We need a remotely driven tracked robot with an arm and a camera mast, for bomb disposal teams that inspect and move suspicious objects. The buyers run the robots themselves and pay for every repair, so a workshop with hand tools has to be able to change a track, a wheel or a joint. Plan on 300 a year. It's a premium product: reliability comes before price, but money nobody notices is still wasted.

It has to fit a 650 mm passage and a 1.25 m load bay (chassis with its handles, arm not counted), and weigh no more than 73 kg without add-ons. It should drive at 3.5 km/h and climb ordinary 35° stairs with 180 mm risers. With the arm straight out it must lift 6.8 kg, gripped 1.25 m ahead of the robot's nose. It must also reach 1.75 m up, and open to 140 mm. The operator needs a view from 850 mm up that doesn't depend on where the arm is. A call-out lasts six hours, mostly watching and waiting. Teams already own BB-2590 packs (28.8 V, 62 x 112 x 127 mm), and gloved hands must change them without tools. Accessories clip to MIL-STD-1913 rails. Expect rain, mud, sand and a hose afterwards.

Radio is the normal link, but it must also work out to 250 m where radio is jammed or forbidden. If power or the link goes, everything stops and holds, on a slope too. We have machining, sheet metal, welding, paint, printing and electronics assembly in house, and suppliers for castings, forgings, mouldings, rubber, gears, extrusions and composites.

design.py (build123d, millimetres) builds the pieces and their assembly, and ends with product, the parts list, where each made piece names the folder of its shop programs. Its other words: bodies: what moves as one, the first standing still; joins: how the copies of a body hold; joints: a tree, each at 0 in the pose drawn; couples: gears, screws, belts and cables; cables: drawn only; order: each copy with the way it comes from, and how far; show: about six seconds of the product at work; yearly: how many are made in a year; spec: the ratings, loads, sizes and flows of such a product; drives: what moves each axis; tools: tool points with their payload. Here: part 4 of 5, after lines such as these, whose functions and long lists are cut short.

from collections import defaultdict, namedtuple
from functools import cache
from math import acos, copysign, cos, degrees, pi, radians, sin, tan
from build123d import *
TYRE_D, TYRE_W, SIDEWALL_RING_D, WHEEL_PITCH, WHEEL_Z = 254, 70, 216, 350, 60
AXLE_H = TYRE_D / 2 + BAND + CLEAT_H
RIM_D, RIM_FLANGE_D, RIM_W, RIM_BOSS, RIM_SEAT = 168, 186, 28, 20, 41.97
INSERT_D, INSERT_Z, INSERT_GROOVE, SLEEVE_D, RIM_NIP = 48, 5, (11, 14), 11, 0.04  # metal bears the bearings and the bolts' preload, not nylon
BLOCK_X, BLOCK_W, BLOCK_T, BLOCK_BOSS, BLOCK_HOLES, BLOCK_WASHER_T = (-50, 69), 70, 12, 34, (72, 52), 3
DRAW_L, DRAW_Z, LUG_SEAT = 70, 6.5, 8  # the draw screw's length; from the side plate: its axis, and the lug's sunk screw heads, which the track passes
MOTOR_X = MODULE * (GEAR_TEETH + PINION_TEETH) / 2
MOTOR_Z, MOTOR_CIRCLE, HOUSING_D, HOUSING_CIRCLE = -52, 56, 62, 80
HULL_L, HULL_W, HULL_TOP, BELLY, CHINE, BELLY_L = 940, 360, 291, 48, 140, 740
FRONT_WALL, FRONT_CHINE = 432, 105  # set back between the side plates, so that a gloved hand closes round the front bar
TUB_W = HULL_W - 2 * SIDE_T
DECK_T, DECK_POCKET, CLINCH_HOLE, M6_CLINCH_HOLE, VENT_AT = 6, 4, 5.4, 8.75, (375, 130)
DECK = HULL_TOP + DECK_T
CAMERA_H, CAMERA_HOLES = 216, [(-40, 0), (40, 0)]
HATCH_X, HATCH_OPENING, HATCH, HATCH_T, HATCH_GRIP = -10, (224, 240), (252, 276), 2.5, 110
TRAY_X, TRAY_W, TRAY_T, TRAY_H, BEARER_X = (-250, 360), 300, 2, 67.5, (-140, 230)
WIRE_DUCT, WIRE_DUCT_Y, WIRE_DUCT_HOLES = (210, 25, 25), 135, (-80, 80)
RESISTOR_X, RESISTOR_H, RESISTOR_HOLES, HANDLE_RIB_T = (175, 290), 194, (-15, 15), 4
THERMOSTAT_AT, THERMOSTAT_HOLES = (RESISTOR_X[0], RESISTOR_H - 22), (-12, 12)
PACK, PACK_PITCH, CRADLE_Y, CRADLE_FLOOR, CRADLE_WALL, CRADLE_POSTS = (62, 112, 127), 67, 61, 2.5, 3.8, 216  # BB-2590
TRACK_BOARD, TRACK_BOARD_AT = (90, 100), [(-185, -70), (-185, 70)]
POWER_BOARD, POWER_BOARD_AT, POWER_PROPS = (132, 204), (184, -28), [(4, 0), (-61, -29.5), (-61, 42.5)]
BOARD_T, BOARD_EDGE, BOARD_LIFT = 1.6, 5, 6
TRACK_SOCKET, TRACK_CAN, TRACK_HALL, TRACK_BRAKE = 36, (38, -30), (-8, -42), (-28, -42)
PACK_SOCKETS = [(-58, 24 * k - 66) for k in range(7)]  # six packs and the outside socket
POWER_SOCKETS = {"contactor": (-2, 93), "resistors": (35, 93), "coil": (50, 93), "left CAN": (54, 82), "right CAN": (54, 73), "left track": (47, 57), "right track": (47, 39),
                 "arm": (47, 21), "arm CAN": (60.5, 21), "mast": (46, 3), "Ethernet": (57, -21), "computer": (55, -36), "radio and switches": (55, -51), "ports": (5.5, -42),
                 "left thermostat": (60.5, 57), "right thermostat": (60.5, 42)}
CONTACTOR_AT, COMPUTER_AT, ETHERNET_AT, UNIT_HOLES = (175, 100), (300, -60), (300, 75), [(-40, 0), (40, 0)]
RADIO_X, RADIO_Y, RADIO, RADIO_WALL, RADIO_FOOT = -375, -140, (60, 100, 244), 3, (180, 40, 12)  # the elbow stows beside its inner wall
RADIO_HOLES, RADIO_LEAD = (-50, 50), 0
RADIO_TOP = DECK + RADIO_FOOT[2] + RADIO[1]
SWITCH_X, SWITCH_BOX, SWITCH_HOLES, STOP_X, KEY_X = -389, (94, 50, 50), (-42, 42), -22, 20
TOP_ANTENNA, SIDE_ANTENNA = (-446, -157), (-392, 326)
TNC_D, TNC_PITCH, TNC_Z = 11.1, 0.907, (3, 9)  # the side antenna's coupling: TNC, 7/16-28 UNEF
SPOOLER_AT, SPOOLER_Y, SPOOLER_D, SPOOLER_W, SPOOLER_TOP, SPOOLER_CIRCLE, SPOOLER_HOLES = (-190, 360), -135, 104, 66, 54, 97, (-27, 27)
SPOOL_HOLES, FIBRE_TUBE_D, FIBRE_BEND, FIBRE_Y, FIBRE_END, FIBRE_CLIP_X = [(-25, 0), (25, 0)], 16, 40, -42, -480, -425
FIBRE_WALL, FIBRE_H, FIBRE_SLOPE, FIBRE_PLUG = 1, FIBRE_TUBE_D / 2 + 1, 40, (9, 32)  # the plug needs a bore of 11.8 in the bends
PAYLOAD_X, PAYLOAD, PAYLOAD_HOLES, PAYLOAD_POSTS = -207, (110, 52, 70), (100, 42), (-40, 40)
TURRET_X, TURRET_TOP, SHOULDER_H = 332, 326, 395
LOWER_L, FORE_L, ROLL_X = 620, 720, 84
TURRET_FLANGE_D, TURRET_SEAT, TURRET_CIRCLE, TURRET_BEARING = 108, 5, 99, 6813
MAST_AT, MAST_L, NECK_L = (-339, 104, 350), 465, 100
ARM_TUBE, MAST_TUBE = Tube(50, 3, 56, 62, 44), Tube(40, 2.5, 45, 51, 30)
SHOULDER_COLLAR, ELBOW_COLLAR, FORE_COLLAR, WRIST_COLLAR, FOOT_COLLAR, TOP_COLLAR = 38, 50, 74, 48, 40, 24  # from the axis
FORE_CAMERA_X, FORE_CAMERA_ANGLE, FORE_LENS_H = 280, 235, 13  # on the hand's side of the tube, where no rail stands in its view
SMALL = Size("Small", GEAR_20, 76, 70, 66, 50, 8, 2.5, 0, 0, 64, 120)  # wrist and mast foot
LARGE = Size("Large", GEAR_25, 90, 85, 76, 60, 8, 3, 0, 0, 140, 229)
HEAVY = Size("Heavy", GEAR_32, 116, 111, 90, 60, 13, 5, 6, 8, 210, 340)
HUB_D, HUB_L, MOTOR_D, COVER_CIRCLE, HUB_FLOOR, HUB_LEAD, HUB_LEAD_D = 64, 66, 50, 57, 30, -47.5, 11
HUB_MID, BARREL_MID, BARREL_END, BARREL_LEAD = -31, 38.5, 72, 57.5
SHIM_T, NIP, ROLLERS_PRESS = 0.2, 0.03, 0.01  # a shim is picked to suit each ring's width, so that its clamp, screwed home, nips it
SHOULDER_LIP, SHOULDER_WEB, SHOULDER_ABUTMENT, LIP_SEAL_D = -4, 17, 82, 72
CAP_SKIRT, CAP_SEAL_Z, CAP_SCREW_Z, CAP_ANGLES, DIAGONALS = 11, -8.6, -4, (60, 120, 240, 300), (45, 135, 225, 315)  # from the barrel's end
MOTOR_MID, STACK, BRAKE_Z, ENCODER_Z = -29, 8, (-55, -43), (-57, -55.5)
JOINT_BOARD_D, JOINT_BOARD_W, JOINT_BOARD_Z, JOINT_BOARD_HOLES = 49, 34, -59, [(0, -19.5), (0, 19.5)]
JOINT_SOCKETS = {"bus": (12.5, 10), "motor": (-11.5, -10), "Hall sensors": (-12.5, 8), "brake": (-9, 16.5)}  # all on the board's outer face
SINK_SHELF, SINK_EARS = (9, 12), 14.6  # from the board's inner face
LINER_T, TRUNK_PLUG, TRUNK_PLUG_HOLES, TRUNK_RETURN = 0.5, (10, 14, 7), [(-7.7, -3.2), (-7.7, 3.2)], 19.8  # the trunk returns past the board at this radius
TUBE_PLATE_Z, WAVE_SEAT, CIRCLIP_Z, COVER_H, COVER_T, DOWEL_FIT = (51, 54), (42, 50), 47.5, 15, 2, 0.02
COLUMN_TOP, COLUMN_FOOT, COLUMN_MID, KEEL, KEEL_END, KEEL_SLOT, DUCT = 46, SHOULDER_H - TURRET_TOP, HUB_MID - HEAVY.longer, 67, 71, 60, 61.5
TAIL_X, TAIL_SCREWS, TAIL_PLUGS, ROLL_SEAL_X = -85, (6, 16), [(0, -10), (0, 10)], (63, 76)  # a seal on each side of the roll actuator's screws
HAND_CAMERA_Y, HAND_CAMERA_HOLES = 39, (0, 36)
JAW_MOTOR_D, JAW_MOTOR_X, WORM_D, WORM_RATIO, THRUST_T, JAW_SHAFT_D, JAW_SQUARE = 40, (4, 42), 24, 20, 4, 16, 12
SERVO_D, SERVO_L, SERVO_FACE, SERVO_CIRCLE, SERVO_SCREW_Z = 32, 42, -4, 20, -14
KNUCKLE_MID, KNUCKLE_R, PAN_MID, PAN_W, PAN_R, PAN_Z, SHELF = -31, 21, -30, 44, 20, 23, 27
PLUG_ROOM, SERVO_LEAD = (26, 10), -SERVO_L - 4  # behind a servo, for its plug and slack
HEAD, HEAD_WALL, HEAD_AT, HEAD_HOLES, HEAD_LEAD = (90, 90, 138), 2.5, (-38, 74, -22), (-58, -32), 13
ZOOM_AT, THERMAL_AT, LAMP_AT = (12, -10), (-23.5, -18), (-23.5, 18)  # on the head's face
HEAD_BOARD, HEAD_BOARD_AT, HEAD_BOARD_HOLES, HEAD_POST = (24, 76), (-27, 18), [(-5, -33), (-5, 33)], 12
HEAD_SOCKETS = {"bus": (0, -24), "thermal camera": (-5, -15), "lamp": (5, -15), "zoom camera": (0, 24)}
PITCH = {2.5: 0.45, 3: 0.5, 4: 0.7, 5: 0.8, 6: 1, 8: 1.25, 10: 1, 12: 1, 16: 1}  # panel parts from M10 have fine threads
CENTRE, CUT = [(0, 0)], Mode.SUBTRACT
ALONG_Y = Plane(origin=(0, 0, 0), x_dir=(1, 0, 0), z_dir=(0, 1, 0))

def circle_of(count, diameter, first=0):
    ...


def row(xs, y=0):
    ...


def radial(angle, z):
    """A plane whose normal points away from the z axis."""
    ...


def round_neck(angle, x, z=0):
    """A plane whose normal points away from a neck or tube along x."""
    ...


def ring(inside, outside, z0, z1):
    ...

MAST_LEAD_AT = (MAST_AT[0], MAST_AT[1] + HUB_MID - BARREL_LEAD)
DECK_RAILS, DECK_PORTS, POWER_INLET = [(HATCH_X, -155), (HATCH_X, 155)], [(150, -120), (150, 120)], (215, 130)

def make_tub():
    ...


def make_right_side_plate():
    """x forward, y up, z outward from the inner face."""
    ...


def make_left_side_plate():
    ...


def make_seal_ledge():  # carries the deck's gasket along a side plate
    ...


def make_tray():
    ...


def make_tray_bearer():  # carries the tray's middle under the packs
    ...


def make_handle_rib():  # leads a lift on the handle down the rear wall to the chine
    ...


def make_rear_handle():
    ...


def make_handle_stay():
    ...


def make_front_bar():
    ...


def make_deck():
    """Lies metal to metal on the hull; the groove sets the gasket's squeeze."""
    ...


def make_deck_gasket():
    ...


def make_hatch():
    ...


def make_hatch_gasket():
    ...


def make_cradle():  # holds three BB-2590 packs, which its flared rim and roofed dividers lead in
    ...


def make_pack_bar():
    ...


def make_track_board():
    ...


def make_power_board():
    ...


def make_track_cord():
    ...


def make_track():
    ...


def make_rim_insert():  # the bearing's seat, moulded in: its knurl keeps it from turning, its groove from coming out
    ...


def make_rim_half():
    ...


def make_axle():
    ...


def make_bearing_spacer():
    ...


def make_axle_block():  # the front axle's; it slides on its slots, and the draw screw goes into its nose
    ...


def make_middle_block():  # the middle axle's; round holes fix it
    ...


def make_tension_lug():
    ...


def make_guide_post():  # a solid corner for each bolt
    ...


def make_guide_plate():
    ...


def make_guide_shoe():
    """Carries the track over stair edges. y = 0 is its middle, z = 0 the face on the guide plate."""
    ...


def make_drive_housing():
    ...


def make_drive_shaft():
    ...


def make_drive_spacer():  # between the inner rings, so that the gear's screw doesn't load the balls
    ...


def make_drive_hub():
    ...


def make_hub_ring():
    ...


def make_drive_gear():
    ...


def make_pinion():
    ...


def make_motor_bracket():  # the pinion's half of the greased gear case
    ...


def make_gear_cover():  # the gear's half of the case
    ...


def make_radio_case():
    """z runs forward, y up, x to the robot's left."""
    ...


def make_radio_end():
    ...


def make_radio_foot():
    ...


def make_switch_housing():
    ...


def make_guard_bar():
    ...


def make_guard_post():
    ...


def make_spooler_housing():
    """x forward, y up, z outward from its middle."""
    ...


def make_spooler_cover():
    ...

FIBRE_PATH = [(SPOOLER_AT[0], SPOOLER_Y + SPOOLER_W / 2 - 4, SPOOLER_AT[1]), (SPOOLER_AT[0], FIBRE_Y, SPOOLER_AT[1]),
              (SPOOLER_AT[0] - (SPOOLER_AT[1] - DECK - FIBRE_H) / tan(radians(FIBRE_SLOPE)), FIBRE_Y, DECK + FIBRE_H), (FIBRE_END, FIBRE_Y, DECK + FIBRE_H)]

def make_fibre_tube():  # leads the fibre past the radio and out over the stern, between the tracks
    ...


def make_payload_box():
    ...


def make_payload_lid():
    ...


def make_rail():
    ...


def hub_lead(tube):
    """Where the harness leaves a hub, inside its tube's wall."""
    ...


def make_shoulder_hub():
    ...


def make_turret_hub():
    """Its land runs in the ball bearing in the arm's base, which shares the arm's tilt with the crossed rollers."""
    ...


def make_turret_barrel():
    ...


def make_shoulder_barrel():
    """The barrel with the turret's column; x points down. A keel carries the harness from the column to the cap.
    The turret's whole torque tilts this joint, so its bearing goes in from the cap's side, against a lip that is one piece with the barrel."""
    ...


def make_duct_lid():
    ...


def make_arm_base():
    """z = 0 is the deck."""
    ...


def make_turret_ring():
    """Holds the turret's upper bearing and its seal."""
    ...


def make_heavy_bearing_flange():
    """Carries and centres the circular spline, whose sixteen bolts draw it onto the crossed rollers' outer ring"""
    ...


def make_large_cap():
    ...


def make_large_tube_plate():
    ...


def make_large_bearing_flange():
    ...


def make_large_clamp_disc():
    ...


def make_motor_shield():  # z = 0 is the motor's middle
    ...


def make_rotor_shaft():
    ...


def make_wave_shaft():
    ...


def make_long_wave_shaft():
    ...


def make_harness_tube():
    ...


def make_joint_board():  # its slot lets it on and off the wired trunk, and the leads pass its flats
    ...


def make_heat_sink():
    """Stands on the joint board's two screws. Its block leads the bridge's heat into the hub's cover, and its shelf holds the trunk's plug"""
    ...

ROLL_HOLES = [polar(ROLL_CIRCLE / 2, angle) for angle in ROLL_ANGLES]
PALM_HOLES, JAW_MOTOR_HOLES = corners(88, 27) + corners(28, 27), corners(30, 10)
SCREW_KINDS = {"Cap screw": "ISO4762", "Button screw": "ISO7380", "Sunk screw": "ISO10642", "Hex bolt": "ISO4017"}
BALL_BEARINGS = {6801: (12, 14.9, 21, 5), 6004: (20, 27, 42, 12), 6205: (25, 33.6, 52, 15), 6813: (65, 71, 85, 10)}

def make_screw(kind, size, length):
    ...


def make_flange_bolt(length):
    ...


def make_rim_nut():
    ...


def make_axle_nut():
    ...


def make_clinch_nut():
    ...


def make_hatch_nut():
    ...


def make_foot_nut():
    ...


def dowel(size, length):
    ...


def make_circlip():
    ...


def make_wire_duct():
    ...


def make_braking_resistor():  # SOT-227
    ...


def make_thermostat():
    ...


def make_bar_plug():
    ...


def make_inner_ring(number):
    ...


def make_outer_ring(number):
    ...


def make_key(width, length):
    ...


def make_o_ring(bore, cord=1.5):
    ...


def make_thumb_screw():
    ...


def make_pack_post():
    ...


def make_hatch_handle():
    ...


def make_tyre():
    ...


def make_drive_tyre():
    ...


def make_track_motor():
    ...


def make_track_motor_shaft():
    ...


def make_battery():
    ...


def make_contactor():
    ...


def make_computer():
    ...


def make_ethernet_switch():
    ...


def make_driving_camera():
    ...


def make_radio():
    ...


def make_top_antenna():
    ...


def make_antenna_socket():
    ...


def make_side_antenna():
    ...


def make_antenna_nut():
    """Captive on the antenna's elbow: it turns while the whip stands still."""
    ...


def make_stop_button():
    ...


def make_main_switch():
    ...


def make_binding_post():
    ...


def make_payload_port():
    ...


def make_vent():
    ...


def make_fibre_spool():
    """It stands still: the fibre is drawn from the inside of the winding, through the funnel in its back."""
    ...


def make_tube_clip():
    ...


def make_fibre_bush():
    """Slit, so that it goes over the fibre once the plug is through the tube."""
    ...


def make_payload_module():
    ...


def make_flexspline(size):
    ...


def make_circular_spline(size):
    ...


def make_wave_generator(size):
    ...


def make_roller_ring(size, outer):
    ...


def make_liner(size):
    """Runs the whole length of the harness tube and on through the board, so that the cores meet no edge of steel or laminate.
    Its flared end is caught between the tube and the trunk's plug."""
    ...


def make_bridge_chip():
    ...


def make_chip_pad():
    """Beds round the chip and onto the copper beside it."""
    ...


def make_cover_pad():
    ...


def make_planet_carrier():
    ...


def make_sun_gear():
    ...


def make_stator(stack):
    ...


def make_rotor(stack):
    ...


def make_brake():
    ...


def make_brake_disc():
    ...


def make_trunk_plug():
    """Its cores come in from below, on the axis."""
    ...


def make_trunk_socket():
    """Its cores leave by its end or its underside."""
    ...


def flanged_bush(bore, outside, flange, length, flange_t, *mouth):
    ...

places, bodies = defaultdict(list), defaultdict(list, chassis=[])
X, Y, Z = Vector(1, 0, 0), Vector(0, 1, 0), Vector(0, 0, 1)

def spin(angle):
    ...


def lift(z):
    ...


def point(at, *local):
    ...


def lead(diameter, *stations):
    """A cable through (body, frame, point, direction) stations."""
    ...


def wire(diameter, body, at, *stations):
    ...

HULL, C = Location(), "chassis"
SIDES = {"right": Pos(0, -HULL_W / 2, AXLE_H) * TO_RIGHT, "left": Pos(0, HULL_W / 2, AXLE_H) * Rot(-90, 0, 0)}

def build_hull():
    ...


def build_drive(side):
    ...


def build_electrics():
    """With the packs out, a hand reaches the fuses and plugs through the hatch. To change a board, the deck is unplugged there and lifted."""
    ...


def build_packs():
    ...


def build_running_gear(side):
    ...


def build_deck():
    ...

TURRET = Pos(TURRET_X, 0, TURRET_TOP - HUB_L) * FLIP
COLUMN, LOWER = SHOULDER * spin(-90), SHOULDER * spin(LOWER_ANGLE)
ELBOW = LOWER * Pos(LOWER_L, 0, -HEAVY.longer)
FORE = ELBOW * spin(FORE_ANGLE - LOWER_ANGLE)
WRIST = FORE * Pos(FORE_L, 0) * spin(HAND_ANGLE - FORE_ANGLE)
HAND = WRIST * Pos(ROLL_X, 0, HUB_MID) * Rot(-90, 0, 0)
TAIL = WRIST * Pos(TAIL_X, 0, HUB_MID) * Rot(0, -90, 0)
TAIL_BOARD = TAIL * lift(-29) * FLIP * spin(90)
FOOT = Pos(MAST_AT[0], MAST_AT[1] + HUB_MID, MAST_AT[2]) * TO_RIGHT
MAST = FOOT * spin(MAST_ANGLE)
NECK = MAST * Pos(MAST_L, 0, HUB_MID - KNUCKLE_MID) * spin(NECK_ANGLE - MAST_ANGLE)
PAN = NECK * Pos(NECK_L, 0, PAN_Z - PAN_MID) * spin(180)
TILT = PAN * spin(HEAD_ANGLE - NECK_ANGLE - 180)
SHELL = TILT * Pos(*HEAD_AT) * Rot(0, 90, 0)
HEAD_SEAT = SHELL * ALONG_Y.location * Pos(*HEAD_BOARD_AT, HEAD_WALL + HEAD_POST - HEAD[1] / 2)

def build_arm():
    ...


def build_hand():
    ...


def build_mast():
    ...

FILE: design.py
def power(x, y):
    """A place on the power board's face."""
    return POWER_BOARD_AT[0] + x, POWER_BOARD_AT[1] + y, TRAY_H + BOARD_LIFT + BOARD_T


def outlet(name, shift=0):
    return power(POWER_SOCKETS[name][0] + shift, POWER_SOCKETS[name][1])


def build_harness():
    top, roof = TRAY_H + BOARD_LIFT + BOARD_T, TRAY_H + CRADLE_FLOOR + PACK[2] + 8

    def arch(diameter, start, end, height, arrive=-Z):
        """A lead in the hull that rises from start, runs at that height and comes to end."""
        run = Vector(end[0] - start[0], end[1] - start[1]).normalized()
        over = [(p[0] + s * run.X, p[1] + s * run.Y, height) for p, s in ((start, 5 * diameter), (end, -5 * diameter))]
        wire(diameter, C, HULL, (start, Z), (over[0], run), (over[1], run), (end, arrive))

    def ducted(diameter, start, side, lane, end, arrive):
        """A lead that passes the packs in the wire duct on that side; lane is its place there, across and up."""
        y, z = side * WIRE_DUCT_Y + lane[0], TRAY_H + lane[1]
        front, rear = HATCH_X + WIRE_DUCT[0] / 2 + 5, HATCH_X - WIRE_DUCT[0] / 2 - 5
        way_in = (start, Z), ((232 + lane[0], start[1] + side * 35, z + 85), Y * side), ((180, y, z + 60), (-1, 0, -0.7)), ((front, y, z), -X), ((rear, y, z), -X)
        over = ((end[0], (y + end[1]) / 2, z + 65), -Y * side) if end[2] == top else ((max(end[0] + 25, -330), (y + end[1]) / 2, z + 145), (-1, 0, 1.5 * (end[0] > -300)))
        through_deck = [((*end[:2], HULL_TOP - 6), Z)] * (end[2] > DECK)
        wire(diameter, C, HULL, *way_in, ((rear - 30, y, z + 32), Z), over, *through_deck, (end, arrive))

    for k, pack in enumerate(places["Battery"]):
        arch(4, (*point(pack, 0, 36, 0)[:2], roof), power(*PACK_SOCKETS[k]), 226 + 5 * k)
    arch(4, power(*PACK_SOCKETS[-1]), (*POWER_INLET, DECK - 12), 215, Z)
    coil = TRAY_H + 58
    arch(6, outlet("contactor", 3.6), (CONTACTOR_AT[0] + 12, CONTACTOR_AT[1], coil), 160)
    arch(6, (CONTACTOR_AT[0] - 12, CONTACTOR_AT[1], coil), outlet("contactor", -3.6), 160)
    arch(2, outlet("coil"), (CONTACTOR_AT[0] + 20, CONTACTOR_AT[1] - 10, coil), 140)
    for (x, y), name, side in zip(TRACK_BOARD_AT, SIDES, (-1, 1)):
        first, second = [(along, side * (TUB_W / 2 - 7), RESISTOR_H + 12.5) for along in RESISTOR_X]
        arch(5, outlet("resistors", side * 2.5), first, 262)
        arch(4, (first[0] + 6, *first[1:]), second, 235)
        wire(2.5, C, HULL, (outlet(f"{name} thermostat"), Z), ((THERMOSTAT_AT[0], side * (TUB_W / 2 - 11), THERMOSTAT_AT[1]), Y * side))
        ducted(6, outlet(f"{name} track"), side, (-7, 8), (x + TRACK_SOCKET, y, top), -Z)
        wire(6, C, HULL, ((x - TRACK_SOCKET, y, top), Z), ((MOTOR_X - WHEEL_PITCH + 45, side * 55, AXLE_H), -X))
        ducted(3, outlet(f"{name} CAN"), side, (-7, 15), (x + TRACK_CAN[0], y + TRACK_CAN[1], top), -Z)
        for (u, v), along in ((TRACK_HALL, 45), (TRACK_BRAKE, 35)):
            arch(3, (x + u, y + v, top), (MOTOR_X - WHEEL_PITCH, side * along, AXLE_H + 45), 180 + along)
    computer, ethernet = (*COMPUTER_AT, TRAY_H + 45), lambda y: (ETHERNET_AT[0] - 22, ETHERNET_AT[1] + y, TRAY_H + 28)
    arch(3, outlet("computer"), computer, 135)
    arch(3, outlet("Ethernet"), ethernet(-35), 125)
    arch(3, (computer[0] + 20, *computer[1:]), (ETHERNET_AT[0] + 20, *ethernet(-30)[1:]), 135)
    wire(3, C, HULL, ((ETHERNET_AT[0] + 20, *ethernet(0)[1:]), Z), ((370, 40, 165), (1, -0.7, 0.8)), ((FRONT_WALL - 15, 0, CAMERA_H), X), ((FRONT_WALL, 0, CAMERA_H), X))
    ducted(3, ethernet(-5), 1, (0, 15), (-HULL_L / 2, 0, CAMERA_H), -X)
    for (x, y), port in zip(DECK_PORTS, (-20, 15)):
        arch(3, ethernet(port), (x + 2, y, DECK - 12), 180, Z)
        arch(3, outlet("ports", copysign(1.5, y)), (x - 2, y, DECK - 12), 195, Z)
    for name, port in (("arm CAN", 25), ("mast", 32), ("radio and switches", 39)):  # their data pairs leave the harness here, for the switch
        arch(3, outlet(name), ethernet(port), 110 + port)

    ducted(5, outlet("mast"), 1, (7, 8), (*MAST_LEAD_AT, DECK - 46), Z)

    # to the radio and through it to the stop button and main switch; to the spooler and the payload box
    floor = RADIO_TOP - RADIO[1] + RADIO_WALL
    ducted(6, outlet("radio and switches"), -1, (7, 8), (RADIO_X, RADIO_Y, floor + 18), Z)
    for x, shift in ((STOP_X, -1.3), (KEY_X, 1.3)):
        end = ((SWITCH_X + x + 8, RADIO_Y - 5, RADIO_TOP + 25), -X) if x < 0 else ((SWITCH_X + x, RADIO_Y + 3, RADIO_TOP + 17), Z)
        wire(2.5, C, HULL, ((RADIO_X + shift, RADIO_Y, floor + 70), Z), ((RADIO_X + shift, RADIO_Y, RADIO_TOP + 2), Z), end)
    wire(2, C, HULL, ((*TOP_ANTENNA, floor + 70), Z), ((*TOP_ANTENNA, RADIO_TOP - 6), Z))
    wire(2, C, HULL, ((SIDE_ANTENNA[0], RADIO_Y - 22, SIDE_ANTENNA[1] + 4), -Y), ((SIDE_ANTENNA[0], RADIO_Y - RADIO[0] / 2 + 6, SIDE_ANTENNA[1] + 4), -Y))
    x, z = SPOOLER_AT
    ducted(4, ethernet(-28), -1, (0, 15), (x, SPOOLER_Y, z - 38), Z)
    wire(3, C, HULL, ((x, SPOOLER_Y, z + 38), Z), ((x, SPOOLER_Y, z + SPOOLER_TOP + PAYLOAD[2] - 35), Z))
    for post, side in zip(PAYLOAD_POSTS, (-1, 1)):
        wire(2, C, Pos(PAYLOAD_X, SPOOLER_Y, z + SPOOLER_TOP + PAYLOAD[2] - 6), ((30 * side, 0, 0), X * side), ((post - 3 * side, 0, 0), X * side))

    fibre = [((x, SPOOLER_Y, z), Y)]
    legs = [(Vector(b) - Vector(a)).normalized() for a, b in zip(FIBRE_PATH, FIBRE_PATH[1:])]
    for corner, before, after in zip(FIBRE_PATH[1:], legs, legs[1:]):
        setback = FIBRE_BEND * tan(radians(before.get_angle(after)) / 2)
        fibre += [(tuple(Vector(corner) - before * setback), before), (tuple(Vector(corner) + after * setback), after)]
    wire(0.9, C, HULL, ((x + 15, SPOOLER_Y - 8, z), -X), *fibre, ((FIBRE_END + 10, *FIBRE_PATH[-1][1:]), -X))


def stations(body, at, *points):
    return [(body, at, p, Vector(d)) for p, d in points]


def backward(path):
    return [(body, at, p, -d) for body, at, p, d in reversed(path)]


def through_joint(diameter, barrel_body, hub_body, at, size):
    """A joint's own lead. It runs straight along the axis between two fixed plugs, and so only twists."""
    lead(diameter, *stations(barrel_body, at, ((0, 0, TUBE_PLATE_Z[1] + size.deeper), -Z)), *stations(hub_body, at, ((0, 0, JOINT_BOARD_Z - SINK_SHELF[1] - size.longer), -Z)))


def out_of_hub(diameter, body, rear, tube):
    """From the socket under a hub's cover, past the board and into the neck, by one bend of three diameters."""
    bend, z = 3 * diameter, hub_lead(tube) + diameter - 2.5
    return stations(body, rear, ((TRUNK_RETURN, 0, JOINT_BOARD_Z - SINK_SHELF[1]), Z), ((TRUNK_RETURN, 0, z - bend), Z), ((TRUNK_RETURN + bend, 0, z), X))


def build_trunks():
    """The arm's and the mast's trunk, and their branches."""
    end = TRUNK_RETURN + 2.4
    plug, keel_lead = (end, 0, BARREL_LEAD), BARREL_LEAD + HEAVY.deeper
    for joint in ((C, "turret", TURRET, LARGE), ("turret", "lower link", LOWER, HEAVY), ("forearm", "lower link", ELBOW, LARGE), ("forearm", "wrist", WRIST, SMALL)):
        through_joint(5, *joint)
    wire(5, C, HULL, (outlet("arm"), Z), ((TURRET_X - 60, 0, point(TURRET, *plug)[2]), X), (point(TURRET * spin(180), *plug), X))
    wire(5, "turret", COLUMN, ((DUCT, 0, COLUMN_MID + end), Z), ((DUCT, 0, keel_lead - 15), Z), ((DUCT - 15, 0, keel_lead), -X), ((end, 0, keel_lead), -X))
    lead(5, *out_of_hub(5, "lower link", LOWER * lift(-HEAVY.longer), ARM_TUBE), *stations("lower link", LOWER, ((110, 0, COLUMN_MID), X), ((LOWER_L - 110, 0, COLUMN_MID), X)),
         *backward(out_of_hub(5, "lower link", ELBOW * spin(180), ARM_TUBE)))
    camera = round_neck(FORE_CAMERA_ANGLE, FORE_CAMERA_X, BARREL_MID)
    branch = tuple(camera.origin + camera.z_dir * 17.5), X  # the forearm camera's pair and supply end here; the other cores pass by
    wire(5, "forearm", FORE, (plug, X), ((FORE_COLLAR, 0, BARREL_LEAD), X), branch)
    wire(5, "forearm", FORE, branch, ((FORE_L - WRIST_COLLAR, 0, BARREL_LEAD), X), ((FORE_L - end, 0, BARREL_LEAD), X))

    tail_socket = lambda name: stations("wrist", TAIL_BOARD, ((*JOINT_SOCKETS[name], BOARD_T), -Z))
    in_tail = lambda y: stations("wrist", WRIST, ((-36, y, HUB_LEAD + 1), -X))
    over = JOINT_BOARD_Z - SINK_SHELF[1] - TRUNK_PLUG[2] / 2
    to_front = lambda y: [((19.5, 1.5 * y, JOINT_BOARD_Z + 2), Z), ((28.5, y, HUB_LEAD), X)]
    lead(3, *out_of_hub(3, "wrist", WRIST * spin(180), ARM_TUBE), *tail_socket("bus"))
    wire(3, "wrist", WRIST, ((-14, TRUNK_PLUG[1] / 2, over), (1, 0.4, 0)), ((1, 9.5, over), X), *to_front(-1), ((36, -1, HUB_LEAD), X))  # to the roll actuator
    lead(2.5, *backward(in_tail(3.5) + tail_socket("motor")),  # the jaw motor's phases and Hall sensors
         *stations("wrist", WRIST, ((-27, 3.8, HUB_LEAD), (1, 0.1, -0.2)), ((-18.7, 9, JOINT_BOARD_Z + 1), (0, 0.15, -1)), ((-18, 10, over + 9), (0.1, 0.1, -1)), ((-9, 13, over), (1, 0.1, 0)),
                   ((3, 13, over), (1, -0.1, 0)), *to_front(2)[:1], ((27, 2.5, HUB_LEAD), (1, 0, 0.6)), ((32.5, 2, HUB_LEAD + 8), (0.3, 0, 1)), ((36, 0, HUB_MID - 2), (1, 0, 1))))
    lead(1.5, *in_tail(3.5), *tail_socket("Hall sensors"))
    wire(3, "hand", HAND, ((-12, 0, 0), X), ((JAW_MOTOR_X[0], 0, 0), X))
    bus = Vector(JOINT_SOCKETS["bus"])  # the hand camera's pair and supply leave the trunk at its last plug
    lead(3, *backward(tail_socket("bus")), *stations("wrist", TAIL_BOARD, (tuple(bus / 2 + Z * 10.5), -bus), ((0, 0, BOARD_T + 1), -Z), ((0, 0, -2), -Z)), *stations("wrist", TAIL, ((*TAIL_PLUGS[0], -2), Z)))
    wire(5, "wrist", WRIST * lift(HUB_MID), ((TAIL_X - 52, -10, 0), -X), ((TAIL_X - 80, 10, 0), Y), ((TAIL_X - 52, 30, 0), X), ((TAIL_X, 37, 0), (1, 0.2, 0)), ((-12, HAND_CAMERA_Y + 11, 0), X))

    through_joint(4, C, "mast", MAST, SMALL)
    wire(4, C, FOOT * spin(-90), ((MAST_AT[2] - DECK - 8, 0, BARREL_LEAD), -X), (plug, -X))
    lead(4, *out_of_hub(4, "mast", MAST, MAST_TUBE),
         *stations("mast", MAST, ((110, 0, HUB_MID), X), ((MAST_L / 2, 12, HUB_MID), X), ((MAST_L - 110, -12, HUB_MID), X), ((MAST_L - 26, 0, SERVO_LEAD + 0.1), X), ((MAST_L - 10, 0, SERVO_LEAD), X),
                   ((MAST_L + 4, 0, -SERVO_L), (1, 0, 1))))
    wire(3, "neck", NECK, ((0, 0, 1.5), Z), ((0, 0, 8), Z), ((15, 0, PAN_Z), X), ((SHELF - 1.5, 0, PAN_Z), X))
    wire(3, "pan unit", PAN, ((NECK_L - SHELF - SERVO_L, 0, PAN_MID - 5), (-1, 0, -0.6)), ((21, 0, SERVO_LEAD + 4.8), (-1, 0, -0.6)), ((13, 0, SERVO_LEAD + 1.9), -X), ((0, 0, -SERVO_L), (-1, 0, 0.6)))
    head_socket = lambda name: stations("head", HEAD_SEAT, ((*HEAD_SOCKETS[name], BOARD_T), Z))
    lead(3, *stations("head", TILT, ((0, 0, 1.5), Z), ((0, 11.5, HEAD_LEAD), Y), ((0, 48, HEAD_LEAD), Y), ((-16, 64, HEAD_LEAD - 3), -X)), *backward(head_socket("bus")))
    lead(2.5, *head_socket("zoom camera"), *stations("head", SHELL, ((ZOOM_AT[0] - 10, -5, -34), (1, 0, 1))))
    lead(2, *head_socket("bus"), *stations("head", SHELL, ((ZOOM_AT[0] - 25, -15, -HEAD_BOARD_AT[1] - HEAD_SOCKETS["bus"][1]), X)))  # the zoom camera's data pair
    for name, (x, y), length in (("thermal camera", THERMAL_AT, 30), ("lamp", LAMP_AT, 18)):
        lead(2, *head_socket(name), *stations("head", SHELL, ((x, y, HEAD[2] / 2 - length), Z)))
    wire(2, "head", SHELL, ((THERMAL_AT[0] + 3, THERMAL_AT[1], HEAD[2] / 2 - 30), -Z), ((ZOOM_AT[0] - 25, THERMAL_AT[1], HEAD[2] / 2 - 42), X))  # thermal video, to the encoder


build_hull()
for hand_side in SIDES:
    build_drive(hand_side)
build_electrics()
for hand_side in SIDES:
    build_running_gear(hand_side)
build_deck()
build_arm()
build_hand()
build_mast()
build_packs()
build_harness()
build_trunks()


# ---------------------------------------------------------------- the list of pieces

BLACK, GREY, TAN, SAND, BARE = "#1c1c1c paint", "#45443d paint", "#7d7662 paint", "#8c8062 paint", "aluminium"
A6061, A7075, A5052, A6063 = "aluminium 6061-T6", "aluminium 7075-T6", "aluminium 5052-H32", "aluminium 6063-T6"
MADE = [
    (A5052, BLACK, "Tub, Tray, Handle rib, Guide plate, Camera strap"),
    ("aluminium 6061-T4", BLACK, "Rear handle, Fibre tube"),
    (A6061, BLACK, "Right side plate, Left side plate, Handle stay, Tray bearer, Seal ledge, Front bar, Deck, Hatch, Axle block, Middle block, Tension lug, Drive housing, Switch housing, Guard bar, Guard post, Radio foot, "
                   "Payload box, Payload lid, Arm collar, Mast collar, Tail cap, Jaw, Head bezel"),
    (A6061, "#302f2c paint", "Radio end, Spooler housing, Spooler cover, Arm base, Turret ring, Mast knuckle, Pan housing"),
    (A7075, "#302f2c paint", "Neck bracket"),
    (A6063, "#302f2c paint", "Radio case"),
    (A6063, BLACK, "Rail, Guide post"),
    (A7075, BLACK, "Drive hub, Palm, Palm cover, Finger, Head bracket, Large bearing flange, Small bearing flange"),
    (A7075, GREY, "Turret hub, Turret barrel, Shoulder barrel, Shoulder hub, Elbow hub, Elbow barrel, Wrist barrel, Wrist hub, Mast barrel, Mast hub"),
    (A6061, GREY, "Heavy cap, Large cap, Small cap, Hub cover, Mast tube"),
    (A6063, GREY, "Duct lid"),
    (A6061, "#5f5b4d paint", "Lower tube"),
    (A6061, TAN, "Forearm tube"),
    (A6063, TAN, "Rail saddle"),
    (A6063, SAND, "Head shell"),
    (A6061, SAND, "Head back"),
    (A6061, BARE, "Pack bar, Motor bracket, Bearing spacer, Hub ring, Motor shield, Heat sink, Rim insert"),
    (A7075, BARE, "Heavy bearing flange, Heavy tube plate, Large tube plate, Small tube plate, Heavy clamp disc, Large clamp disc, Small clamp disc"),
    ("stainless steel 303", "stainless steel", "Axle, Drive spacer, Rotor shaft, Long rotor shaft"),
    ("stainless steel 304", "stainless steel", "Harness tube, Long harness tube"),
    ("alloy steel 42CrMo4", "blackened steel", "Wave shaft, Long wave shaft"),
    ("case-hardening steel 16MnCr5", "blackened steel", "Drive gear, Pinion"),
    ("alloy steel 42CrMo4", "nickel", "Drive shaft, Jaw shaft"),
    ("PA6-GF30", "#161616 plastic", "Rim half"),
    ("PA12", "black plastic", "Gear cover"),
    ("ABS V0", "black plastic", "Cradle"),
    ("acetal (POM)", "black plastic", "Guide shoe"),
    ("rubber NR", "black rubber", "Track, Jaw pad"),
    ("foam", "black rubber", "Deck gasket, Hatch gasket"),
    ("FR4", "green plastic", "Joint board, Track board, Power board, Head board"),
]


def bought(name, finish=None, grams=None, threads=None, material=None):
    words = {"bought": name, "finish": finish, "grams": grams, "threads": threads, "material": material}
    return {key: value for key, value in words.items() if value}


def tapped(size, z0, z1, at=CENTRE, plane=Plane.XY, male=False):
    return [{"male": male, "d": size, "pitch": PITCH[size], "from": point(plane.location, x, y, z0), "to": point(plane.location, x, y, z1)} for x, y in at]


def stud(size, depth):
    return tapped(size, 0, -depth, male=True)


def tnc_thread(male):
    return [{"male": male, "d": TNC_D, "pitch": TNC_PITCH, "from": [0, 0, TNC_Z[0]], "to": [0, 0, TNC_Z[1]]}]


def tapped_round(size, diameter, angles):
    return [t for angle in angles for t in tapped(size, diameter / 2, diameter / 2 - 6.5, plane=radial(angle, SERVO_SCREW_Z))]


TRACK_MOTOR = "brushless planetary gear motor 28.8 V 350 W, 15:1, with Hall sensors and spring-applied brake"
JOINT_MOTOR = "frameless brushless motor 50 x 15, 28.8 V 150 W, 0.33 N m, with Hall sensors"
LONG_MOTOR = "frameless brushless motor 50 x 21, 28.8 V 150 W, 0.5 N m at 5 A, with Hall sensors"
PLANETARY = "hollow planetary gear set 4:1, module 0.5, 30/30/90 teeth"
BRAKE = "spring-applied multi-disc friction brake 35 x 12, 28 V 3 W, 0.6 N m, for emergency stops from 5000 rpm"
SERVO = "sealed servo actuator 32 x 42, 28.8 V 12 W, self-locking gear 200:1, with driver, enable input, encoder, rear socket and through wiring"
ROLL = "sealed hollow gear actuator 50 x 48, 28.8 V 50 W, self-locking gear 300:1, with driver, enable input and encoder"
SLIP_RING = "capsule slip ring 12.4 mm, 12 ways of 2 A"
JAW_MOTOR = "flat brushless gear motor 40 x 38, 28.8 V 40 W, with strain wave gear size 11, 100:1, and Hall sensors"
TRUNK_PAIR = "keyed, latching hybrid plug and socket with releasable crimp contacts, 2 poles of 30 A and 9 for signals"
SIDE_WHIP = "whip antenna 205 mm on a TNC elbow plug with coupling nut"
SHIM_SET = "from a set of 0.1 to 0.4 thick in steps of 0.02"
BRIGHT_SCREWS = ("Button screw M5x10", "Button screw M5x14", "Cap screw M6x60", "Button screw M2.5x10", "Button screw M4x16")
WORM_SET = "worm reducer set 20:1, module 2: hardened single-start worm and a pair of aluminium bronze sectors, keyed half a tooth apart"
pieces = {name: {"folder": name.lower().replace(" ", "_"), "material": material, "finish": finish} for material, finish, names in MADE for name in names.split(", ")}
pieces |= {name: bought(f"{SCREW_KINDS[name.rpartition(' ')[0]]} {name.split()[-1]}", "stainless steel" * (name in BRIGHT_SCREWS)) for name in places if name.rpartition(" ")[0] in SCREW_KINDS}
pieces |= {f"{which} ring {number}": bought(f"BEARING {number}") for which in ("Inner", "Outer") for number in BALL_BEARINGS}
pieces |= {f"{which} ring {TURRET_BEARING}": bought("sealed ball bearing 65 x 85 x 10, 6813", "steel", grams) for which, grams in (("Inner", 55), ("Outer", 75))}
pieces |= {f"{which} ring 6004": bought("sealed ball bearing 20 x 42 x 12, 6004-2RS", "steel", grams) for which, grams in (("Inner", 27), ("Outer", 42))}
# A clutch just passes its joint's peak torque, at 80% efficiency. When the turret's slips, at 290 N m, the shoulder's rollers bear 7.8 kN and the elbow's 5.2.
for size, slip, static_kn, grams in ((HEAVY, 2.7, 24.3, 300), (LARGE, 1.8, 8.7, 96), (SMALL, 0.95, 7.2, 80)):
    gear = size.gear
    reducer = f"strain wave reducer component set, size {gear.number}, {gear.spline} x {gear.length}, 160:1, high torque, wave generator without coupling"
    rollers = f"crossed roller bearing {size.nose} x {size.bearing} x {size.width}, static rating {static_kn} kN"
    pieces |= {
        f"{size.name} flexspline": bought(reducer, "steel", round(0.14 * gear.grams)),
        f"{size.name} circular spline": bought(reducer, "steel", round(0.49 * gear.grams)),
        f"{size.name} wave generator": bought(reducer, "steel", round(0.37 * gear.grams)),
        f"{size.name} clutch ring": bought(f"tolerance ring 12 x 10, slipping at {slip} N m", "stainless steel", 0.7, material="spring steel") | {"flexible": True},
        f"{size.name} cap seal": bought(f"ORING {size.bore - 3}x1.5"),
        f"{size.name} roller inner ring": bought(rollers, "steel", round(0.44 * grams)),
        f"{size.name} roller outer ring": bought(rollers, "steel", round(0.56 * grams)),
        f"{size.name} outer shim": bought(f"shim ring for a {size.bearing} mm bore, {SHIM_SET}", "steel", 0.8),
    }
for size in (LARGE, SMALL):
    pieces |= {
        f"{size.name} inner shim": bought(f"shim ring for a {size.nose} mm shaft, {SHIM_SET}", "steel", 0.6),
        f"{size.name} lip seal": bought(f"lip seal {size.nose + 4} x {size.bearing - 4} x 4", "black rubber", 6, material="rubber NBR"),
    }
pieces |= {
    "Stator": bought(JOINT_MOTOR, "copper", 95), "Rotor": bought(JOINT_MOTOR, "steel", 30),
    "Long stator": bought(LONG_MOTOR, "copper", 145), "Long rotor": bought(LONG_MOTOR, "steel", 53),
    "Ring gear": bought(PLANETARY, "steel", 36), "Planet carrier": bought(PLANETARY, "steel", 58), "Sun gear": bought(PLANETARY, "steel", 4),
    "Brake": bought(BRAKE, "blackened steel", 62), "Brake disc": bought(BRAKE, "steel", 9),
    "Encoder ring": bought("magnet ring 14 x 8 x 1.5 for an absolute encoder", "dark grey plastic", 1),
    "Trunk plug": bought(TRUNK_PAIR, "black plastic", 3, material="PA6"), "Trunk socket": bought(TRUNK_PAIR, "black plastic", 3, material="PA6"),
    "Liner": bought("PTFE tube 6 x 7, 117 long, flared at one end", "white plastic", 2.6, material="PTFE"), "Long liner": bought("PTFE tube 6 x 7, 131 long, flared at one end", "white plastic", 2.9, material="PTFE"),
    "Bridge chip": bought("three-phase bridge DRV8316, VQFN-40", "black plastic", 0.1),
    "Chip pad": bought("self-adhesive thermal gap pad 12 x 8 x 2, 6 W/mK", "grey rubber", 0.5, material="silicone"),
    "Cover pad": bought("self-adhesive thermal gap pad 18 x 8 x 1, 6 W/mK", "grey rubber", 0.4, material="silicone"),
    "Roll seal": bought("ORING 49.5x1.5"), "Jaw seal": bought("ORING 13x1.5"),
    "Cover seal": bought("ORING 47x1.5"), "Base seal": bought("ORING 112x2"), "Cup dowel": bought("ISO2338 3x20"), "Column dowel": bought("ISO2338 4x16"),
    "Deck dowel": bought("ISO2338 4x16"), "Bracket dowel": bought("ISO2338 6x16"), "Jaw washer": bought("shaft end washer 4.3 x 20 x 1", "stainless steel", 2.3),
    "Circlip": bought("circlip for a 12 mm shaft, 1 thick", "blackened steel", 0.6, material="spring steel") | {"flexible": True},
    "Tube bush": bought("plain polymer bush 8 x 9 x 5", "grey plastic", 0.1, material="acetal (POM)"),
    **{f"Flange bolt M8x{length}": bought(f"hexagon flange bolt M8 x {length}, 8.8", "zinc steel", 11 + 0.32 * length, stud(8, length)) for length in (55, 60)},
    "Draw screw": bought("fully threaded socket head screw M6 x 70", "zinc steel", 15, stud(6, DRAW_L)),
    "Rim nut": bought("hexagon flange nut M8 with nylon insert", "zinc steel", 7, tapped(8, 0, 9.4)), "Rim sleeve": bought("compression limiter 8.4 x 10.8 x 39.9", "zinc steel", 11.3),
    "Axle nut": bought("ISO7040 M16"), "Axle washer": bought("ISO7089 M16"), "Draw washer": bought("ISO7089 M6"),
    "Block washer": bought("hardened clamping washer DIN 6340, 6.4 x 17 x 3", "blackened steel", 4.6),
    "Hub washer": bought("shaft end washer 17 x 48 x 3", "steel", 37), "Gear washer": bought("shaft end washer 6.4 x 28 x 3", "steel", 14), "Shaft washer": bought("shaft end washer 4.3 x 16 x 1", "stainless steel", 1.5),
    "Drive key": bought("parallel key DIN 6885 A 6 x 6 x 18", "steel", 5), "Hub key": bought("parallel key DIN 6885 A 6 x 6 x 28", "steel", 8),
    "Jaw key": bought("parallel key DIN 6885 A 5 x 5 x 18", "steel", 3),
    "Bar plug": bought("ribbed end plug for tube 25 x 3", "black plastic", 2, material="HDPE"),
    "Grommet": bought("grommet for a 4 mm cable in a 14 mm hole", "black rubber", 2, material="rubber EPDM"),
    "Radio grommet": bought("grommet for a 6 mm cable in a 14 mm hole", "black rubber", 2, material="rubber EPDM"),
    "Cable sleeve": bought("grommet for a 3 mm cable in a 4.5 mm hole", "black rubber", 0.1, material="rubber EPDM"),
    "Bus sleeve": bought("rubber sleeve for a 5 mm cable in a 6.5 mm hole", "black rubber", 0.1, material="rubber EPDM"),
    "Edge sleeve": bought("rubber edge sleeve for an 11 mm hole", "black rubber", 0.1, material="rubber EPDM"),
    "Wire duct": bought("wiring duct 25 x 25, 210 long", "grey plastic", 40, material="PVC"),
    "Vent": bought("membrane vent M12 x 1", "black plastic", 3, stud(12, 8)),
    "Braking resistor": bought("thick-film braking resistor 4.7 ohm, SOT-227, for 300 W on a cooling plate", "black plastic", 30),
    "Thermostat": bought("bimetal thermal cut-out, opens at 70 C, gold contacts, 30 V 1 A", "black plastic", 5),
    "Hatch nut": bought("blind self-clinching nut M4", "stainless steel", 2, tapped(4, -1.4, 8)),
    "Foot nut": bought("blind self-clinching nut M6", "stainless steel", 4, tapped(6, -1.4, 8)),
    "Standoff": bought("STANDOFF M3x8"), "Clinch nut": bought("CLINCH M4"), "Board spacer": bought("spacer 3.2 x 6 x 5", "aluminium", 0.3),
    "Board post": bought("hexagon spacer M3 x 12, tapped through", "aluminium", 0.7, tapped(3, 0, HEAD_POST)),
    "Thumb screw": bought("knurled thumb screw DIN 464 M4 x 16", "stainless steel", 9, stud(4, 16)),
    "Pack post": bought("hexagon spacer M4 x 127, male and female", "aluminium", 15, stud(4, 8) + tapped(4, PACK[2], PACK[2] - 15)),
    "Hatch handle": bought("bow handle 8 x 110, M4", BLACK, 20, tapped(4, 0, 8, row((-HATCH_GRIP / 2, HATCH_GRIP / 2))), "aluminium"),
    "Shaft seal": bought("shaft lip seal 35 x 52 x 6", "black rubber", 16, material="rubber NBR"),
    "Track cord": bought("endless rubberised aramid cord ply 2240 x 80, 20 kN", "black rubber", 250, material="rubber NR"),
    "Tyre": bought("foam-filled tyre 254 x 70 with a centre groove", "#1f1f1f rubber", 900, material="rubber NR"),
    "Drive tyre": bought("foam-filled tyre 254 x 70 with 12 cross grooves", "#1f1f1f rubber", 950, material="rubber NR"),
    "Track motor": bought(TRACK_MOTOR, BLACK, 2100, tapped(5, 0, -10, circle_of(4, MOTOR_CIRCLE, 45))),
    "Track motor shaft": bought(TRACK_MOTOR, "steel", 60, tapped(4, 26.5, 16)),
    "Battery": bought("BB-2590 lithium-ion battery pack 28.8 V 290 Wh with protection, thermistor and pull strap", "#5a5540 plastic", 1400),
    "Contactor": bought("sealed DC contactor 48 V 100 A, coil 12 V", "black plastic", 190),
    "Computer": bought("fanless embedded computer 12 V 15 W with CAN, digital inputs and outputs, and inertial unit", "aluminium", 450),
    "Ethernet switch": bought("Ethernet switch, 8 ports 100BASE-TX with fused power on the spare pairs and 3 single-pair ports 100BASE-T1, 12 V 4 W", "aluminium", 160),
    "Driving camera": bought("sealed driving camera with two LED lamps, 12 V 6 W", BLACK, 130, tapped(4, 0, 9, CAMERA_HOLES)),
    "Radio": bought("MIMO mesh radio module 12 V 20 W", "aluminium", 550, tapped(5, 0, 12, row(RADIO_HOLES))),
    "Top antenna": bought("whip antenna 140 mm on a spring foot", "black plastic", 35, stud(10, 6)),
    "Side antenna": bought(SIDE_WHIP, "black plastic", 45), "Antenna nut": bought(SIDE_WHIP, "blackened steel", 5, tnc_thread(False)),
    "Antenna socket": bought("sealed TNC bulkhead socket", "nickel", 12, stud(10, 6) + tnc_thread(True)),
    "Stop button": bought("emergency stop button 16 mm, head 38, 2 NC, 30 V 3 A", "#8e2a26 plastic", 35, stud(16, 24)),
    "Main switch": bought("sealed rotary switch 16 mm, 36 V 5 A", "black plastic", 25, stud(16, 24)),
    "Binding post": bought("insulated binding post M6", "black plastic", 8, stud(6, 12)),
    "Payload port": bought("M12 payload socket with cap, Ethernet and 12 V", "dark grey paint", 30, stud(12, 12)),
    "Power inlet": bought("M12 power inlet with cap, 63 V 16 A", "dark grey paint", 30, stud(12, 12)),
    "Mast plug": bought("M12 hybrid panel socket with its plug, 2 poles of 12 A and 7 for signals", "black plastic", 25, stud(12, 8)),
    "Tail plug": bought("M12 panel socket with its plug", "black plastic", 25, stud(12, 8)),
    "Fibre spool": bought("optical fibre cartridge 300 m, paying out from the inside, with media converter, 12 V 2 W", "grey plastic", 330, tapped(5, 0, 10, SPOOL_HOLES)),
    "Fibre plug": bought("sealed optical fibre plug with rubber boot", "black rubber", 4, material="rubber EPDM"),
    "Fibre bush": bought("slit grommet with a 6 mm bore, for a 14 mm hole", "black rubber", 2, material="rubber EPDM"),
    "Tube clip": bought("P-clip for a 16 mm tube", "black plastic", 2, material="PA6"),
    "Payload module": bought("isolated accessory relay module 12 V 1 W", "black plastic", 80, tapped(3, 0, -7, row((-20, 20)))),
    "Hand camera": bought("sealed hand camera with LED lamp, 100BASE-T1, 12 V 4 W", "#302f2c paint", 85, tapped(3, 0, 6, row(HAND_CAMERA_HOLES))),
    "Forearm camera": bought("sealed miniature camera, 100BASE-T1, 12 V 1 W", "#302f2c paint", 18, stud(8, 6)),
    "Zoom camera": bought("30x zoom block camera with two-channel video encoder and lamp output, 100BASE-T1, 12 V 6 W", BLACK, 290,
                          tapped(4, HEAD_WALL - HEAD[1] / 2 - ZOOM_AT[1], HEAD_WALL - HEAD[1] / 2 - ZOOM_AT[1] + 7, [(0, HEAD_AT[0] - x) for x in HEAD_HOLES], ALONG_Y)),
    "Thermal camera": bought("thermal camera core with sealed lens, 5 V 1 W", BLACK, 25), "Head lamp": bought("sealed LED lamp module 12 V 3 W", "aluminium", 15),
    "Window": bought("window 42 x 3", "clear", 5, material="PC"),
    "Servo": bought(SERVO, BLACK, 120, tapped_round(3, SERVO_D, (90, 270))), "Servo flange": bought(SERVO, "steel", 30, tapped(3, 0, -3.8, circle_of(4, SERVO_CIRCLE, 45))),
    "Roll actuator": bought(ROLL, BLACK, 330, tapped_round(4, MOTOR_D, DIAGONALS)), "Roll flange": bought(ROLL, "steel", 70, tapped(3, 0, -3.8, ROLL_HOLES)),
    "Slip ring": bought(SLIP_RING, "black plastic", 8), "Slip ring rotor": bought(SLIP_RING, "black plastic", 2),
    "Jaw motor": bought(JAW_MOTOR, "steel", 210, tapped(3, JAW_MOTOR_X[1], JAW_MOTOR_X[1] - 6, JAW_MOTOR_HOLES)), "Jaw motor shaft": bought(JAW_MOTOR, "steel", 22),
    "Worm": bought(WORM_SET, "steel", 105), "Left worm wheel": bought(WORM_SET, "bronze", 65), "Right worm wheel": bought(WORM_SET, "bronze", 65),
    "Thrust bearing": bought("needle thrust bearing AXK 0821 with two washers, 8 x 21 x 4", "steel", 7),
    "Jaw bush": bought("flanged bronze bush 16 x 22 x 9", "bronze", 14), "Worm bush": bought("bronze bush 8 x 11 x 5", "bronze", 2),
}


def copies(piece, shape):
    return [at * shape for at in places[piece]]


if __name__ == "__main__":
    assembly = Compound(children=[
        *copies("Tub", make_tub()),  # Tub
        *copies("Clinch nut", make_clinch_nut()),  # Clinch nut
        *copies("Tray bearer", make_tray_bearer()),  # Tray bearer
        *copies("Tray", make_tray()),  # Tray

        *copies("Standoff", ring(3, 4.2, 0, 8)),  # Standoff
        *copies("Rear handle", make_rear_handle()),  # Rear handle
        *copies("Handle rib", make_handle_rib()),  # Handle rib
        *copies("Handle stay", make_handle_stay()),  # Handle stay
        *copies("Right side plate", make_right_side_plate()),  # Right side plate
        *copies("Left side plate", make_left_side_plate()),  # Left side plate
        *copies("Seal ledge", make_seal_ledge()),  # Seal ledge
        *copies("Deck dowel", dowel(4, 16)),  # Deck dowel
        *copies("Front bar", make_front_bar()),  # Front bar
        *copies("Bar plug", make_bar_plug()),  # Bar plug
        *copies("Driving camera", make_driving_camera()),  # Driving camera
        *copies("Cap screw M4x10", make_screw("Cap screw", 4, 10)),  # Cap screw M4x10
        *copies("Drive housing", make_drive_housing()),  # Drive housing
        *copies("Cap screw M6x16", make_screw("Cap screw", 6, 16)),  # Cap screw M6x16
        *copies("Inner ring 6205", make_inner_ring(6205)),  # Inner ring 6205
        *copies("Outer ring 6205", make_outer_ring(6205)),  # Outer ring 6205
        *copies("Shaft seal", ring(34.8, 52.2, 0, 6)),  # Shaft seal
        *copies("Drive shaft", make_drive_shaft()),  # Drive shaft
        *copies("Drive key", make_key(6, 18)),  # Drive key
        *copies("Hub key", make_key(6, 28)),  # Hub key
        *copies("Drive spacer", make_drive_spacer()),  # Drive spacer
        *copies("Button screw M6x16", make_screw("Button screw", 6, 16)),  # Button screw M6x16
        *copies("Gear cover", make_gear_cover()),  # Gear cover
        *copies("Cap screw M4x12", make_screw("Cap screw", 4, 12)),  # Cap screw M4x12
        *copies("Bracket dowel", dowel(6, 16)),  # Bracket dowel
        *copies("Drive gear", make_drive_gear()),  # Drive gear
        *copies("Gear washer", ring(6.4, 28, 0, 3)),  # Gear washer
        *copies("Motor bracket", make_motor_bracket()),  # Motor bracket
        *copies("Track motor", make_track_motor()),  # Track motor
        *copies("Track motor shaft", make_track_motor_shaft()),  # Track motor shaft
        *copies("Button screw M5x14", make_screw("Button screw", 5, 14)),  # Button screw M5x14
        *copies("Pinion", make_pinion()),  # Pinion
        *copies("Shaft washer", ring(4.3, 16, 0, 1)),  # Shaft washer
        *copies("Button screw M4x8", make_screw("Button screw", 4, 8)),  # Button screw M4x8
        *copies("Cap screw M6x20", make_screw("Cap screw", 6, 20)),  # Cap screw M6x20
        *copies("Track board", make_track_board()),  # Track board
        *copies("Button screw M3x6", make_screw("Button screw", 3, 6)),  # Button screw M3x6
        *copies("Power board", make_power_board()),  # Power board
        *copies("Contactor", make_contactor()),  # Contactor
        *copies("Cap screw M4x8", make_screw("Cap screw", 4, 8)),  # Cap screw M4x8
        *copies("Computer", make_computer()),  # Computer
        *copies("Ethernet switch", make_ethernet_switch()),  # Ethernet switch
        *copies("Wire duct", make_wire_duct()),  # Wire duct
        *copies("Braking resistor", make_braking_resistor()),  # Braking resistor
        *copies("Thermostat", make_thermostat()),  # Thermostat
        *copies("Cradle", make_cradle()),  # Cradle
        *copies("Pack post", make_pack_post()),  # Pack post
        *copies("Battery", make_battery()),  # Battery
        *copies("Pack bar", make_pack_bar()),  # Pack bar
        *copies("Thumb screw", make_thumb_screw()),  # Thumb screw
        *copies("Tension lug", make_tension_lug()),  # Tension lug
        *copies("Draw washer", ring(6.4, 12, 0, 1.6)),  # Draw washer
        *copies("Draw screw", make_screw("Cap screw", 6, DRAW_L)),  # Draw screw
        *copies("Axle block", make_axle_block()),  # Axle block
        *copies("Middle block", make_middle_block()),  # Middle block
        *copies("Block washer", ring(6.4, 17, 0, BLOCK_WASHER_T)),  # Block washer
        *copies("Axle", make_axle()),  # Axle
        *copies("Guide post", make_guide_post()),  # Guide post
        *copies("Guide plate", make_guide_plate()),  # Guide plate
        *copies("Guide shoe", make_guide_shoe()),  # Guide shoe
        *copies("Cap screw M6x60", make_screw("Cap screw", 6, 60)),  # Cap screw M6x60
        *copies("Drive tyre", make_drive_tyre()),  # Drive tyre
        *copies("Rim half", make_rim_half()),  # Rim half
        *copies("Drive hub", make_drive_hub()),  # Drive hub
        *copies("Hub ring", make_hub_ring()),  # Hub ring
        *copies("Rim insert", make_rim_insert()),  # Rim insert
        *copies("Rim sleeve", ring(8.4, SLEEVE_D - 0.2, RIM_NIP - RIM_BOSS, RIM_BOSS - RIM_NIP)),  # Rim sleeve
        *copies("Flange bolt M8x60", make_flange_bolt(60)),  # Flange bolt M8x60
        *copies("Rim nut", make_rim_nut()),  # Rim nut
        *copies("Hub washer", ring(17, 48, 0, 3)),  # Hub washer
        *copies("Axle nut", make_axle_nut()),  # Axle nut
        *copies("Tyre", make_tyre()),  # Tyre
        *copies("Inner ring 6004", make_inner_ring(6004)),  # Inner ring 6004
        *copies("Outer ring 6004", make_outer_ring(6004)),  # Outer ring 6004
        *copies("Bearing spacer", make_bearing_spacer()),  # Bearing spacer
        *copies("Flange bolt M8x55", make_flange_bolt(55)),  # Flange bolt M8x55
        *copies("Axle washer", ring(17, 30, 0, 3)),  # Axle washer
        *copies("Track", make_track()),  # Track
        *copies("Track cord", make_track_cord()),  # Track cord
        *copies("Deck", make_deck()),  # Deck
        *copies("Hatch nut", make_hatch_nut()),  # Hatch nut
        *copies("Foot nut", make_foot_nut()),  # Foot nut
        *copies("Grommet", flanged_bush(4, 14.5, 19, DECK_T, 2)),  # Grommet
        *copies("Radio grommet", flanged_bush(6, 14.5, 19, DECK_T, 2)),  # Radio grommet
        *copies("Radio foot", make_radio_foot()),  # Radio foot
        *copies("Radio case", make_radio_case()),  # Radio case
        *copies("Radio", make_radio()),  # Radio
        *copies("Cap screw M5x30", make_screw("Cap screw", 5, 30)),  # Cap screw M5x30
        *copies("Radio end", make_radio_end()),  # Radio end
        *copies("Button screw M3x8", make_screw("Button screw", 3, 8)),  # Button screw M3x8
        *copies("Top antenna", make_top_antenna()),  # Top antenna
        *copies("Switch housing", make_switch_housing()),  # Switch housing
        *copies("Stop button", make_stop_button()),  # Stop button
        *copies("Main switch", make_main_switch()),  # Main switch
        *copies("Guard post", make_guard_post()),  # Guard post
        *copies("Guard bar", make_guard_bar()),  # Guard bar
        *copies("Cap screw M3x60", make_screw("Cap screw", 3, 60)),  # Cap screw M3x60
        *copies("Spooler housing", make_spooler_housing()),  # Spooler housing
        *copies("Cap screw M5x16", make_screw("Cap screw", 5, 16)),  # Cap screw M5x16
        *copies("Fibre spool", make_fibre_spool()),  # Fibre spool
        *copies("Fibre tube", make_fibre_tube()),  # Fibre tube
        *copies("Tube clip", make_tube_clip()),  # Tube clip
        *copies("Fibre bush", make_fibre_bush()),  # Fibre bush
        *copies("Fibre plug", flanged_bush(0, 6.3, FIBRE_PLUG[0], 10, FIBRE_PLUG[1] - 10)),  # Fibre plug
        *copies("Spooler cover", make_spooler_cover()),  # Spooler cover
        *copies("Payload box", make_payload_box()),  # Payload box
        *copies("Cable sleeve", flanged_bush(3, 4.8, 7, 6, 1)),  # Cable sleeve
        *copies("Cap screw M5x12", make_screw("Cap screw", 5, 12)),  # Cap screw M5x12
        *copies("Payload lid", make_payload_lid()),  # Payload lid
        *copies("Payload module", make_payload_module()),  # Payload module
        *copies("Binding post", make_binding_post()),  # Binding post
        *copies("Payload port", make_payload_port()),  # Payload port
        *copies("Power inlet", make_payload_port()),  # Power inlet
        *copies("Vent", make_vent()),  # Vent
        *copies("Rail", make_rail()),  # Rail
        *copies("Deck gasket", make_deck_gasket()),  # Deck gasket
        *copies("Button screw M4x16", make_screw("Button screw", 4, 16)),  # Button screw M4x16
        *copies("Side antenna", make_side_antenna()),  # Side antenna
        *copies("Antenna socket", make_antenna_socket()),  # Antenna socket
        *copies("Antenna nut", make_antenna_nut()),  # Antenna nut
        *copies("Hatch gasket", make_hatch_gasket()),  # Hatch gasket
        *copies("Hatch", make_hatch()),  # Hatch
        *copies("Hatch handle", make_hatch_handle()),  # Hatch handle
        *copies("Turret barrel", make_turret_barrel()),  # Turret barrel
        *copies("Arm base", make_arm_base()),  # Arm base
        *copies("Inner ring 6813", make_inner_ring(6813)),  # Inner ring 6813
        *copies("Outer ring 6813", make_outer_ring(6813)),  # Outer ring 6813
        *copies("Turret ring", make_turret_ring()),  # Turret ring
        *copies("Sunk screw M5x30", make_screw("Sunk screw", 5, 30)),  # Sunk screw M5x30
        *copies("Large lip seal", ring(LARGE.nose + 3.4, LARGE.bearing - 3.7, 0, 4)),  # Large lip seal
        *copies("Turret hub", make_turret_hub()),  # Turret hub
        *copies("Large roller inner ring", make_roller_ring(LARGE, outer=False)),  # Large roller inner ring
        *copies("Large roller outer ring", make_roller_ring(LARGE, outer=True)),  # Large roller outer ring
        *copies("Large inner shim", ring(LARGE.nose + 0.1, LARGE.nose + 4, 0, SHIM_T)),  # Large inner shim
        *copies("Large outer shim", ring(LARGE.bearing - 4, LARGE.bearing - 0.1, 0, SHIM_T)),  # Large outer shim
        *copies("Inner ring 6801", make_inner_ring(6801)),  # Inner ring 6801
        *copies("Outer ring 6801", make_outer_ring(6801)),  # Outer ring 6801
        *copies("Cup dowel", dowel(3, 20)),  # Cup dowel
        *copies("Large clamp disc", make_large_clamp_disc()),  # Large clamp disc
        *copies("Large bearing flange", make_large_bearing_flange()),  # Large bearing flange
        *copies("Button screw M2.5x10", make_screw("Button screw", 2.5, 10)),  # Button screw M2.5x10
        *copies("Large flexspline", make_flexspline(LARGE)),  # Large flexspline
        *copies("Wave shaft", make_wave_shaft()),  # Wave shaft
        *copies("Large wave generator", make_wave_generator(LARGE)),  # Large wave generator
        *copies("Circlip", make_circlip()),  # Circlip
        *copies("Large circular spline", make_circular_spline(LARGE)),  # Large circular spline
        *copies("Tube bush", ring(8.1, 9.08, -6, -1)),  # Tube bush
        *copies("Large clutch ring", ring(11.9, 13.6, -4.5, 5.5)),  # Large clutch ring
        *copies("Ring gear", ring(45.2, MOTOR_D - 0.04, -15, -2)),  # Ring gear
        *copies("Planet carrier", make_planet_carrier()),  # Planet carrier
        *copies("Rotor shaft", make_rotor_shaft()),  # Rotor shaft
        *copies("Rotor", make_rotor(STACK)),  # Rotor
        *copies("Stator", make_stator(STACK)),  # Stator
        *copies("Motor shield", make_motor_shield()),  # Motor shield
        *copies("Sun gear", make_sun_gear()),  # Sun gear
        *copies("Brake", make_brake()),  # Brake
        *copies("Brake disc", make_brake_disc()),  # Brake disc
        *copies("Large tube plate", make_large_tube_plate()),  # Large tube plate
        *copies("Harness tube", make_harness_tube()),  # Harness tube
        *copies("Liner", make_liner(LARGE)),  # Liner
        *copies("Trunk plug", make_trunk_plug()),  # Trunk plug
        *copies("Trunk socket", make_trunk_socket()),  # Trunk socket
        *copies("Button screw M2.5x6", make_screw("Button screw", 2.5, 6)),  # Button screw M2.5x6
        *copies("Cap screw M4x20", make_screw("Cap screw", 4, 20)),  # Cap screw M4x20
        *copies("Bus sleeve", ring(5, 6.8, 0, 4)),  # Bus sleeve
        *copies("Edge sleeve", ring(HUB_LEAD_D - 1, HUB_LEAD_D + 0.3, 0, 4.5)),  # Edge sleeve
        *copies("Large cap", make_large_cap()),  # Large cap
        *copies("Large cap seal", make_o_ring(LARGE.bore - 3)),  # Large cap seal
        *copies("Encoder ring", ring(8.05, 14, *ENCODER_Z)),  # Encoder ring
        *copies("Joint board", make_joint_board()),  # Joint board
        *copies("Bridge chip", make_bridge_chip()),  # Bridge chip
        *copies("Heat sink", make_heat_sink()),  # Heat sink
        *copies("Chip pad", make_chip_pad()),  # Chip pad
        *copies("Cover pad", make_cover_pad()),  # Cover pad
        *copies("Cap screw M3x35", make_screw("Cap screw", 3, 35)),  # Cap screw M3x35
        *copies("Base seal", make_o_ring(112, 2)),  # Base seal
        *copies("Cap screw M6x25", make_screw("Cap screw", 6, 25)),  # Cap screw M6x25
        *copies("Column dowel", dowel(4, 16)),  # Column dowel
        *copies("Shoulder barrel", make_shoulder_barrel()),  # Shoulder barrel
        *copies("Duct lid", make_duct_lid()),  # Duct lid
        *copies("Hex bolt M4x35", make_screw("Hex bolt", 4, 35)),  # Hex bolt M4x35
        *copies("Shoulder hub", make_shoulder_hub()),  # Shoulder hub
        *copies("Heavy roller inner ring", make_roller_ring(HEAVY, outer=False)),  # Heavy roller inner ring
        *copies("Heavy roller outer ring", make_roller_ring(HEAVY, outer=True)),  # Heavy roller outer ring
        *copies("Heavy outer shim", ring(SHOULDER_ABUTMENT, HEAVY.bearing - 0.1, 0, SHIM_T)),  # Heavy outer shim
        *copies("Heavy bearing flange", make_heavy_bearing_flange()),  # Heavy bearing flange
        *copies("Cap screw M8x20", make_screw("Cap screw", 8, 20)),  # Cap screw M8x20
        *copies("Cap screw M5x55", make_screw("Cap screw", 5, 55)),  # Cap screw M5x55
        *copies("Long wave shaft", make_long_wave_shaft()),  # Long wave shaft
        *copies("Long liner", make_liner(HEAVY)),  # Long liner
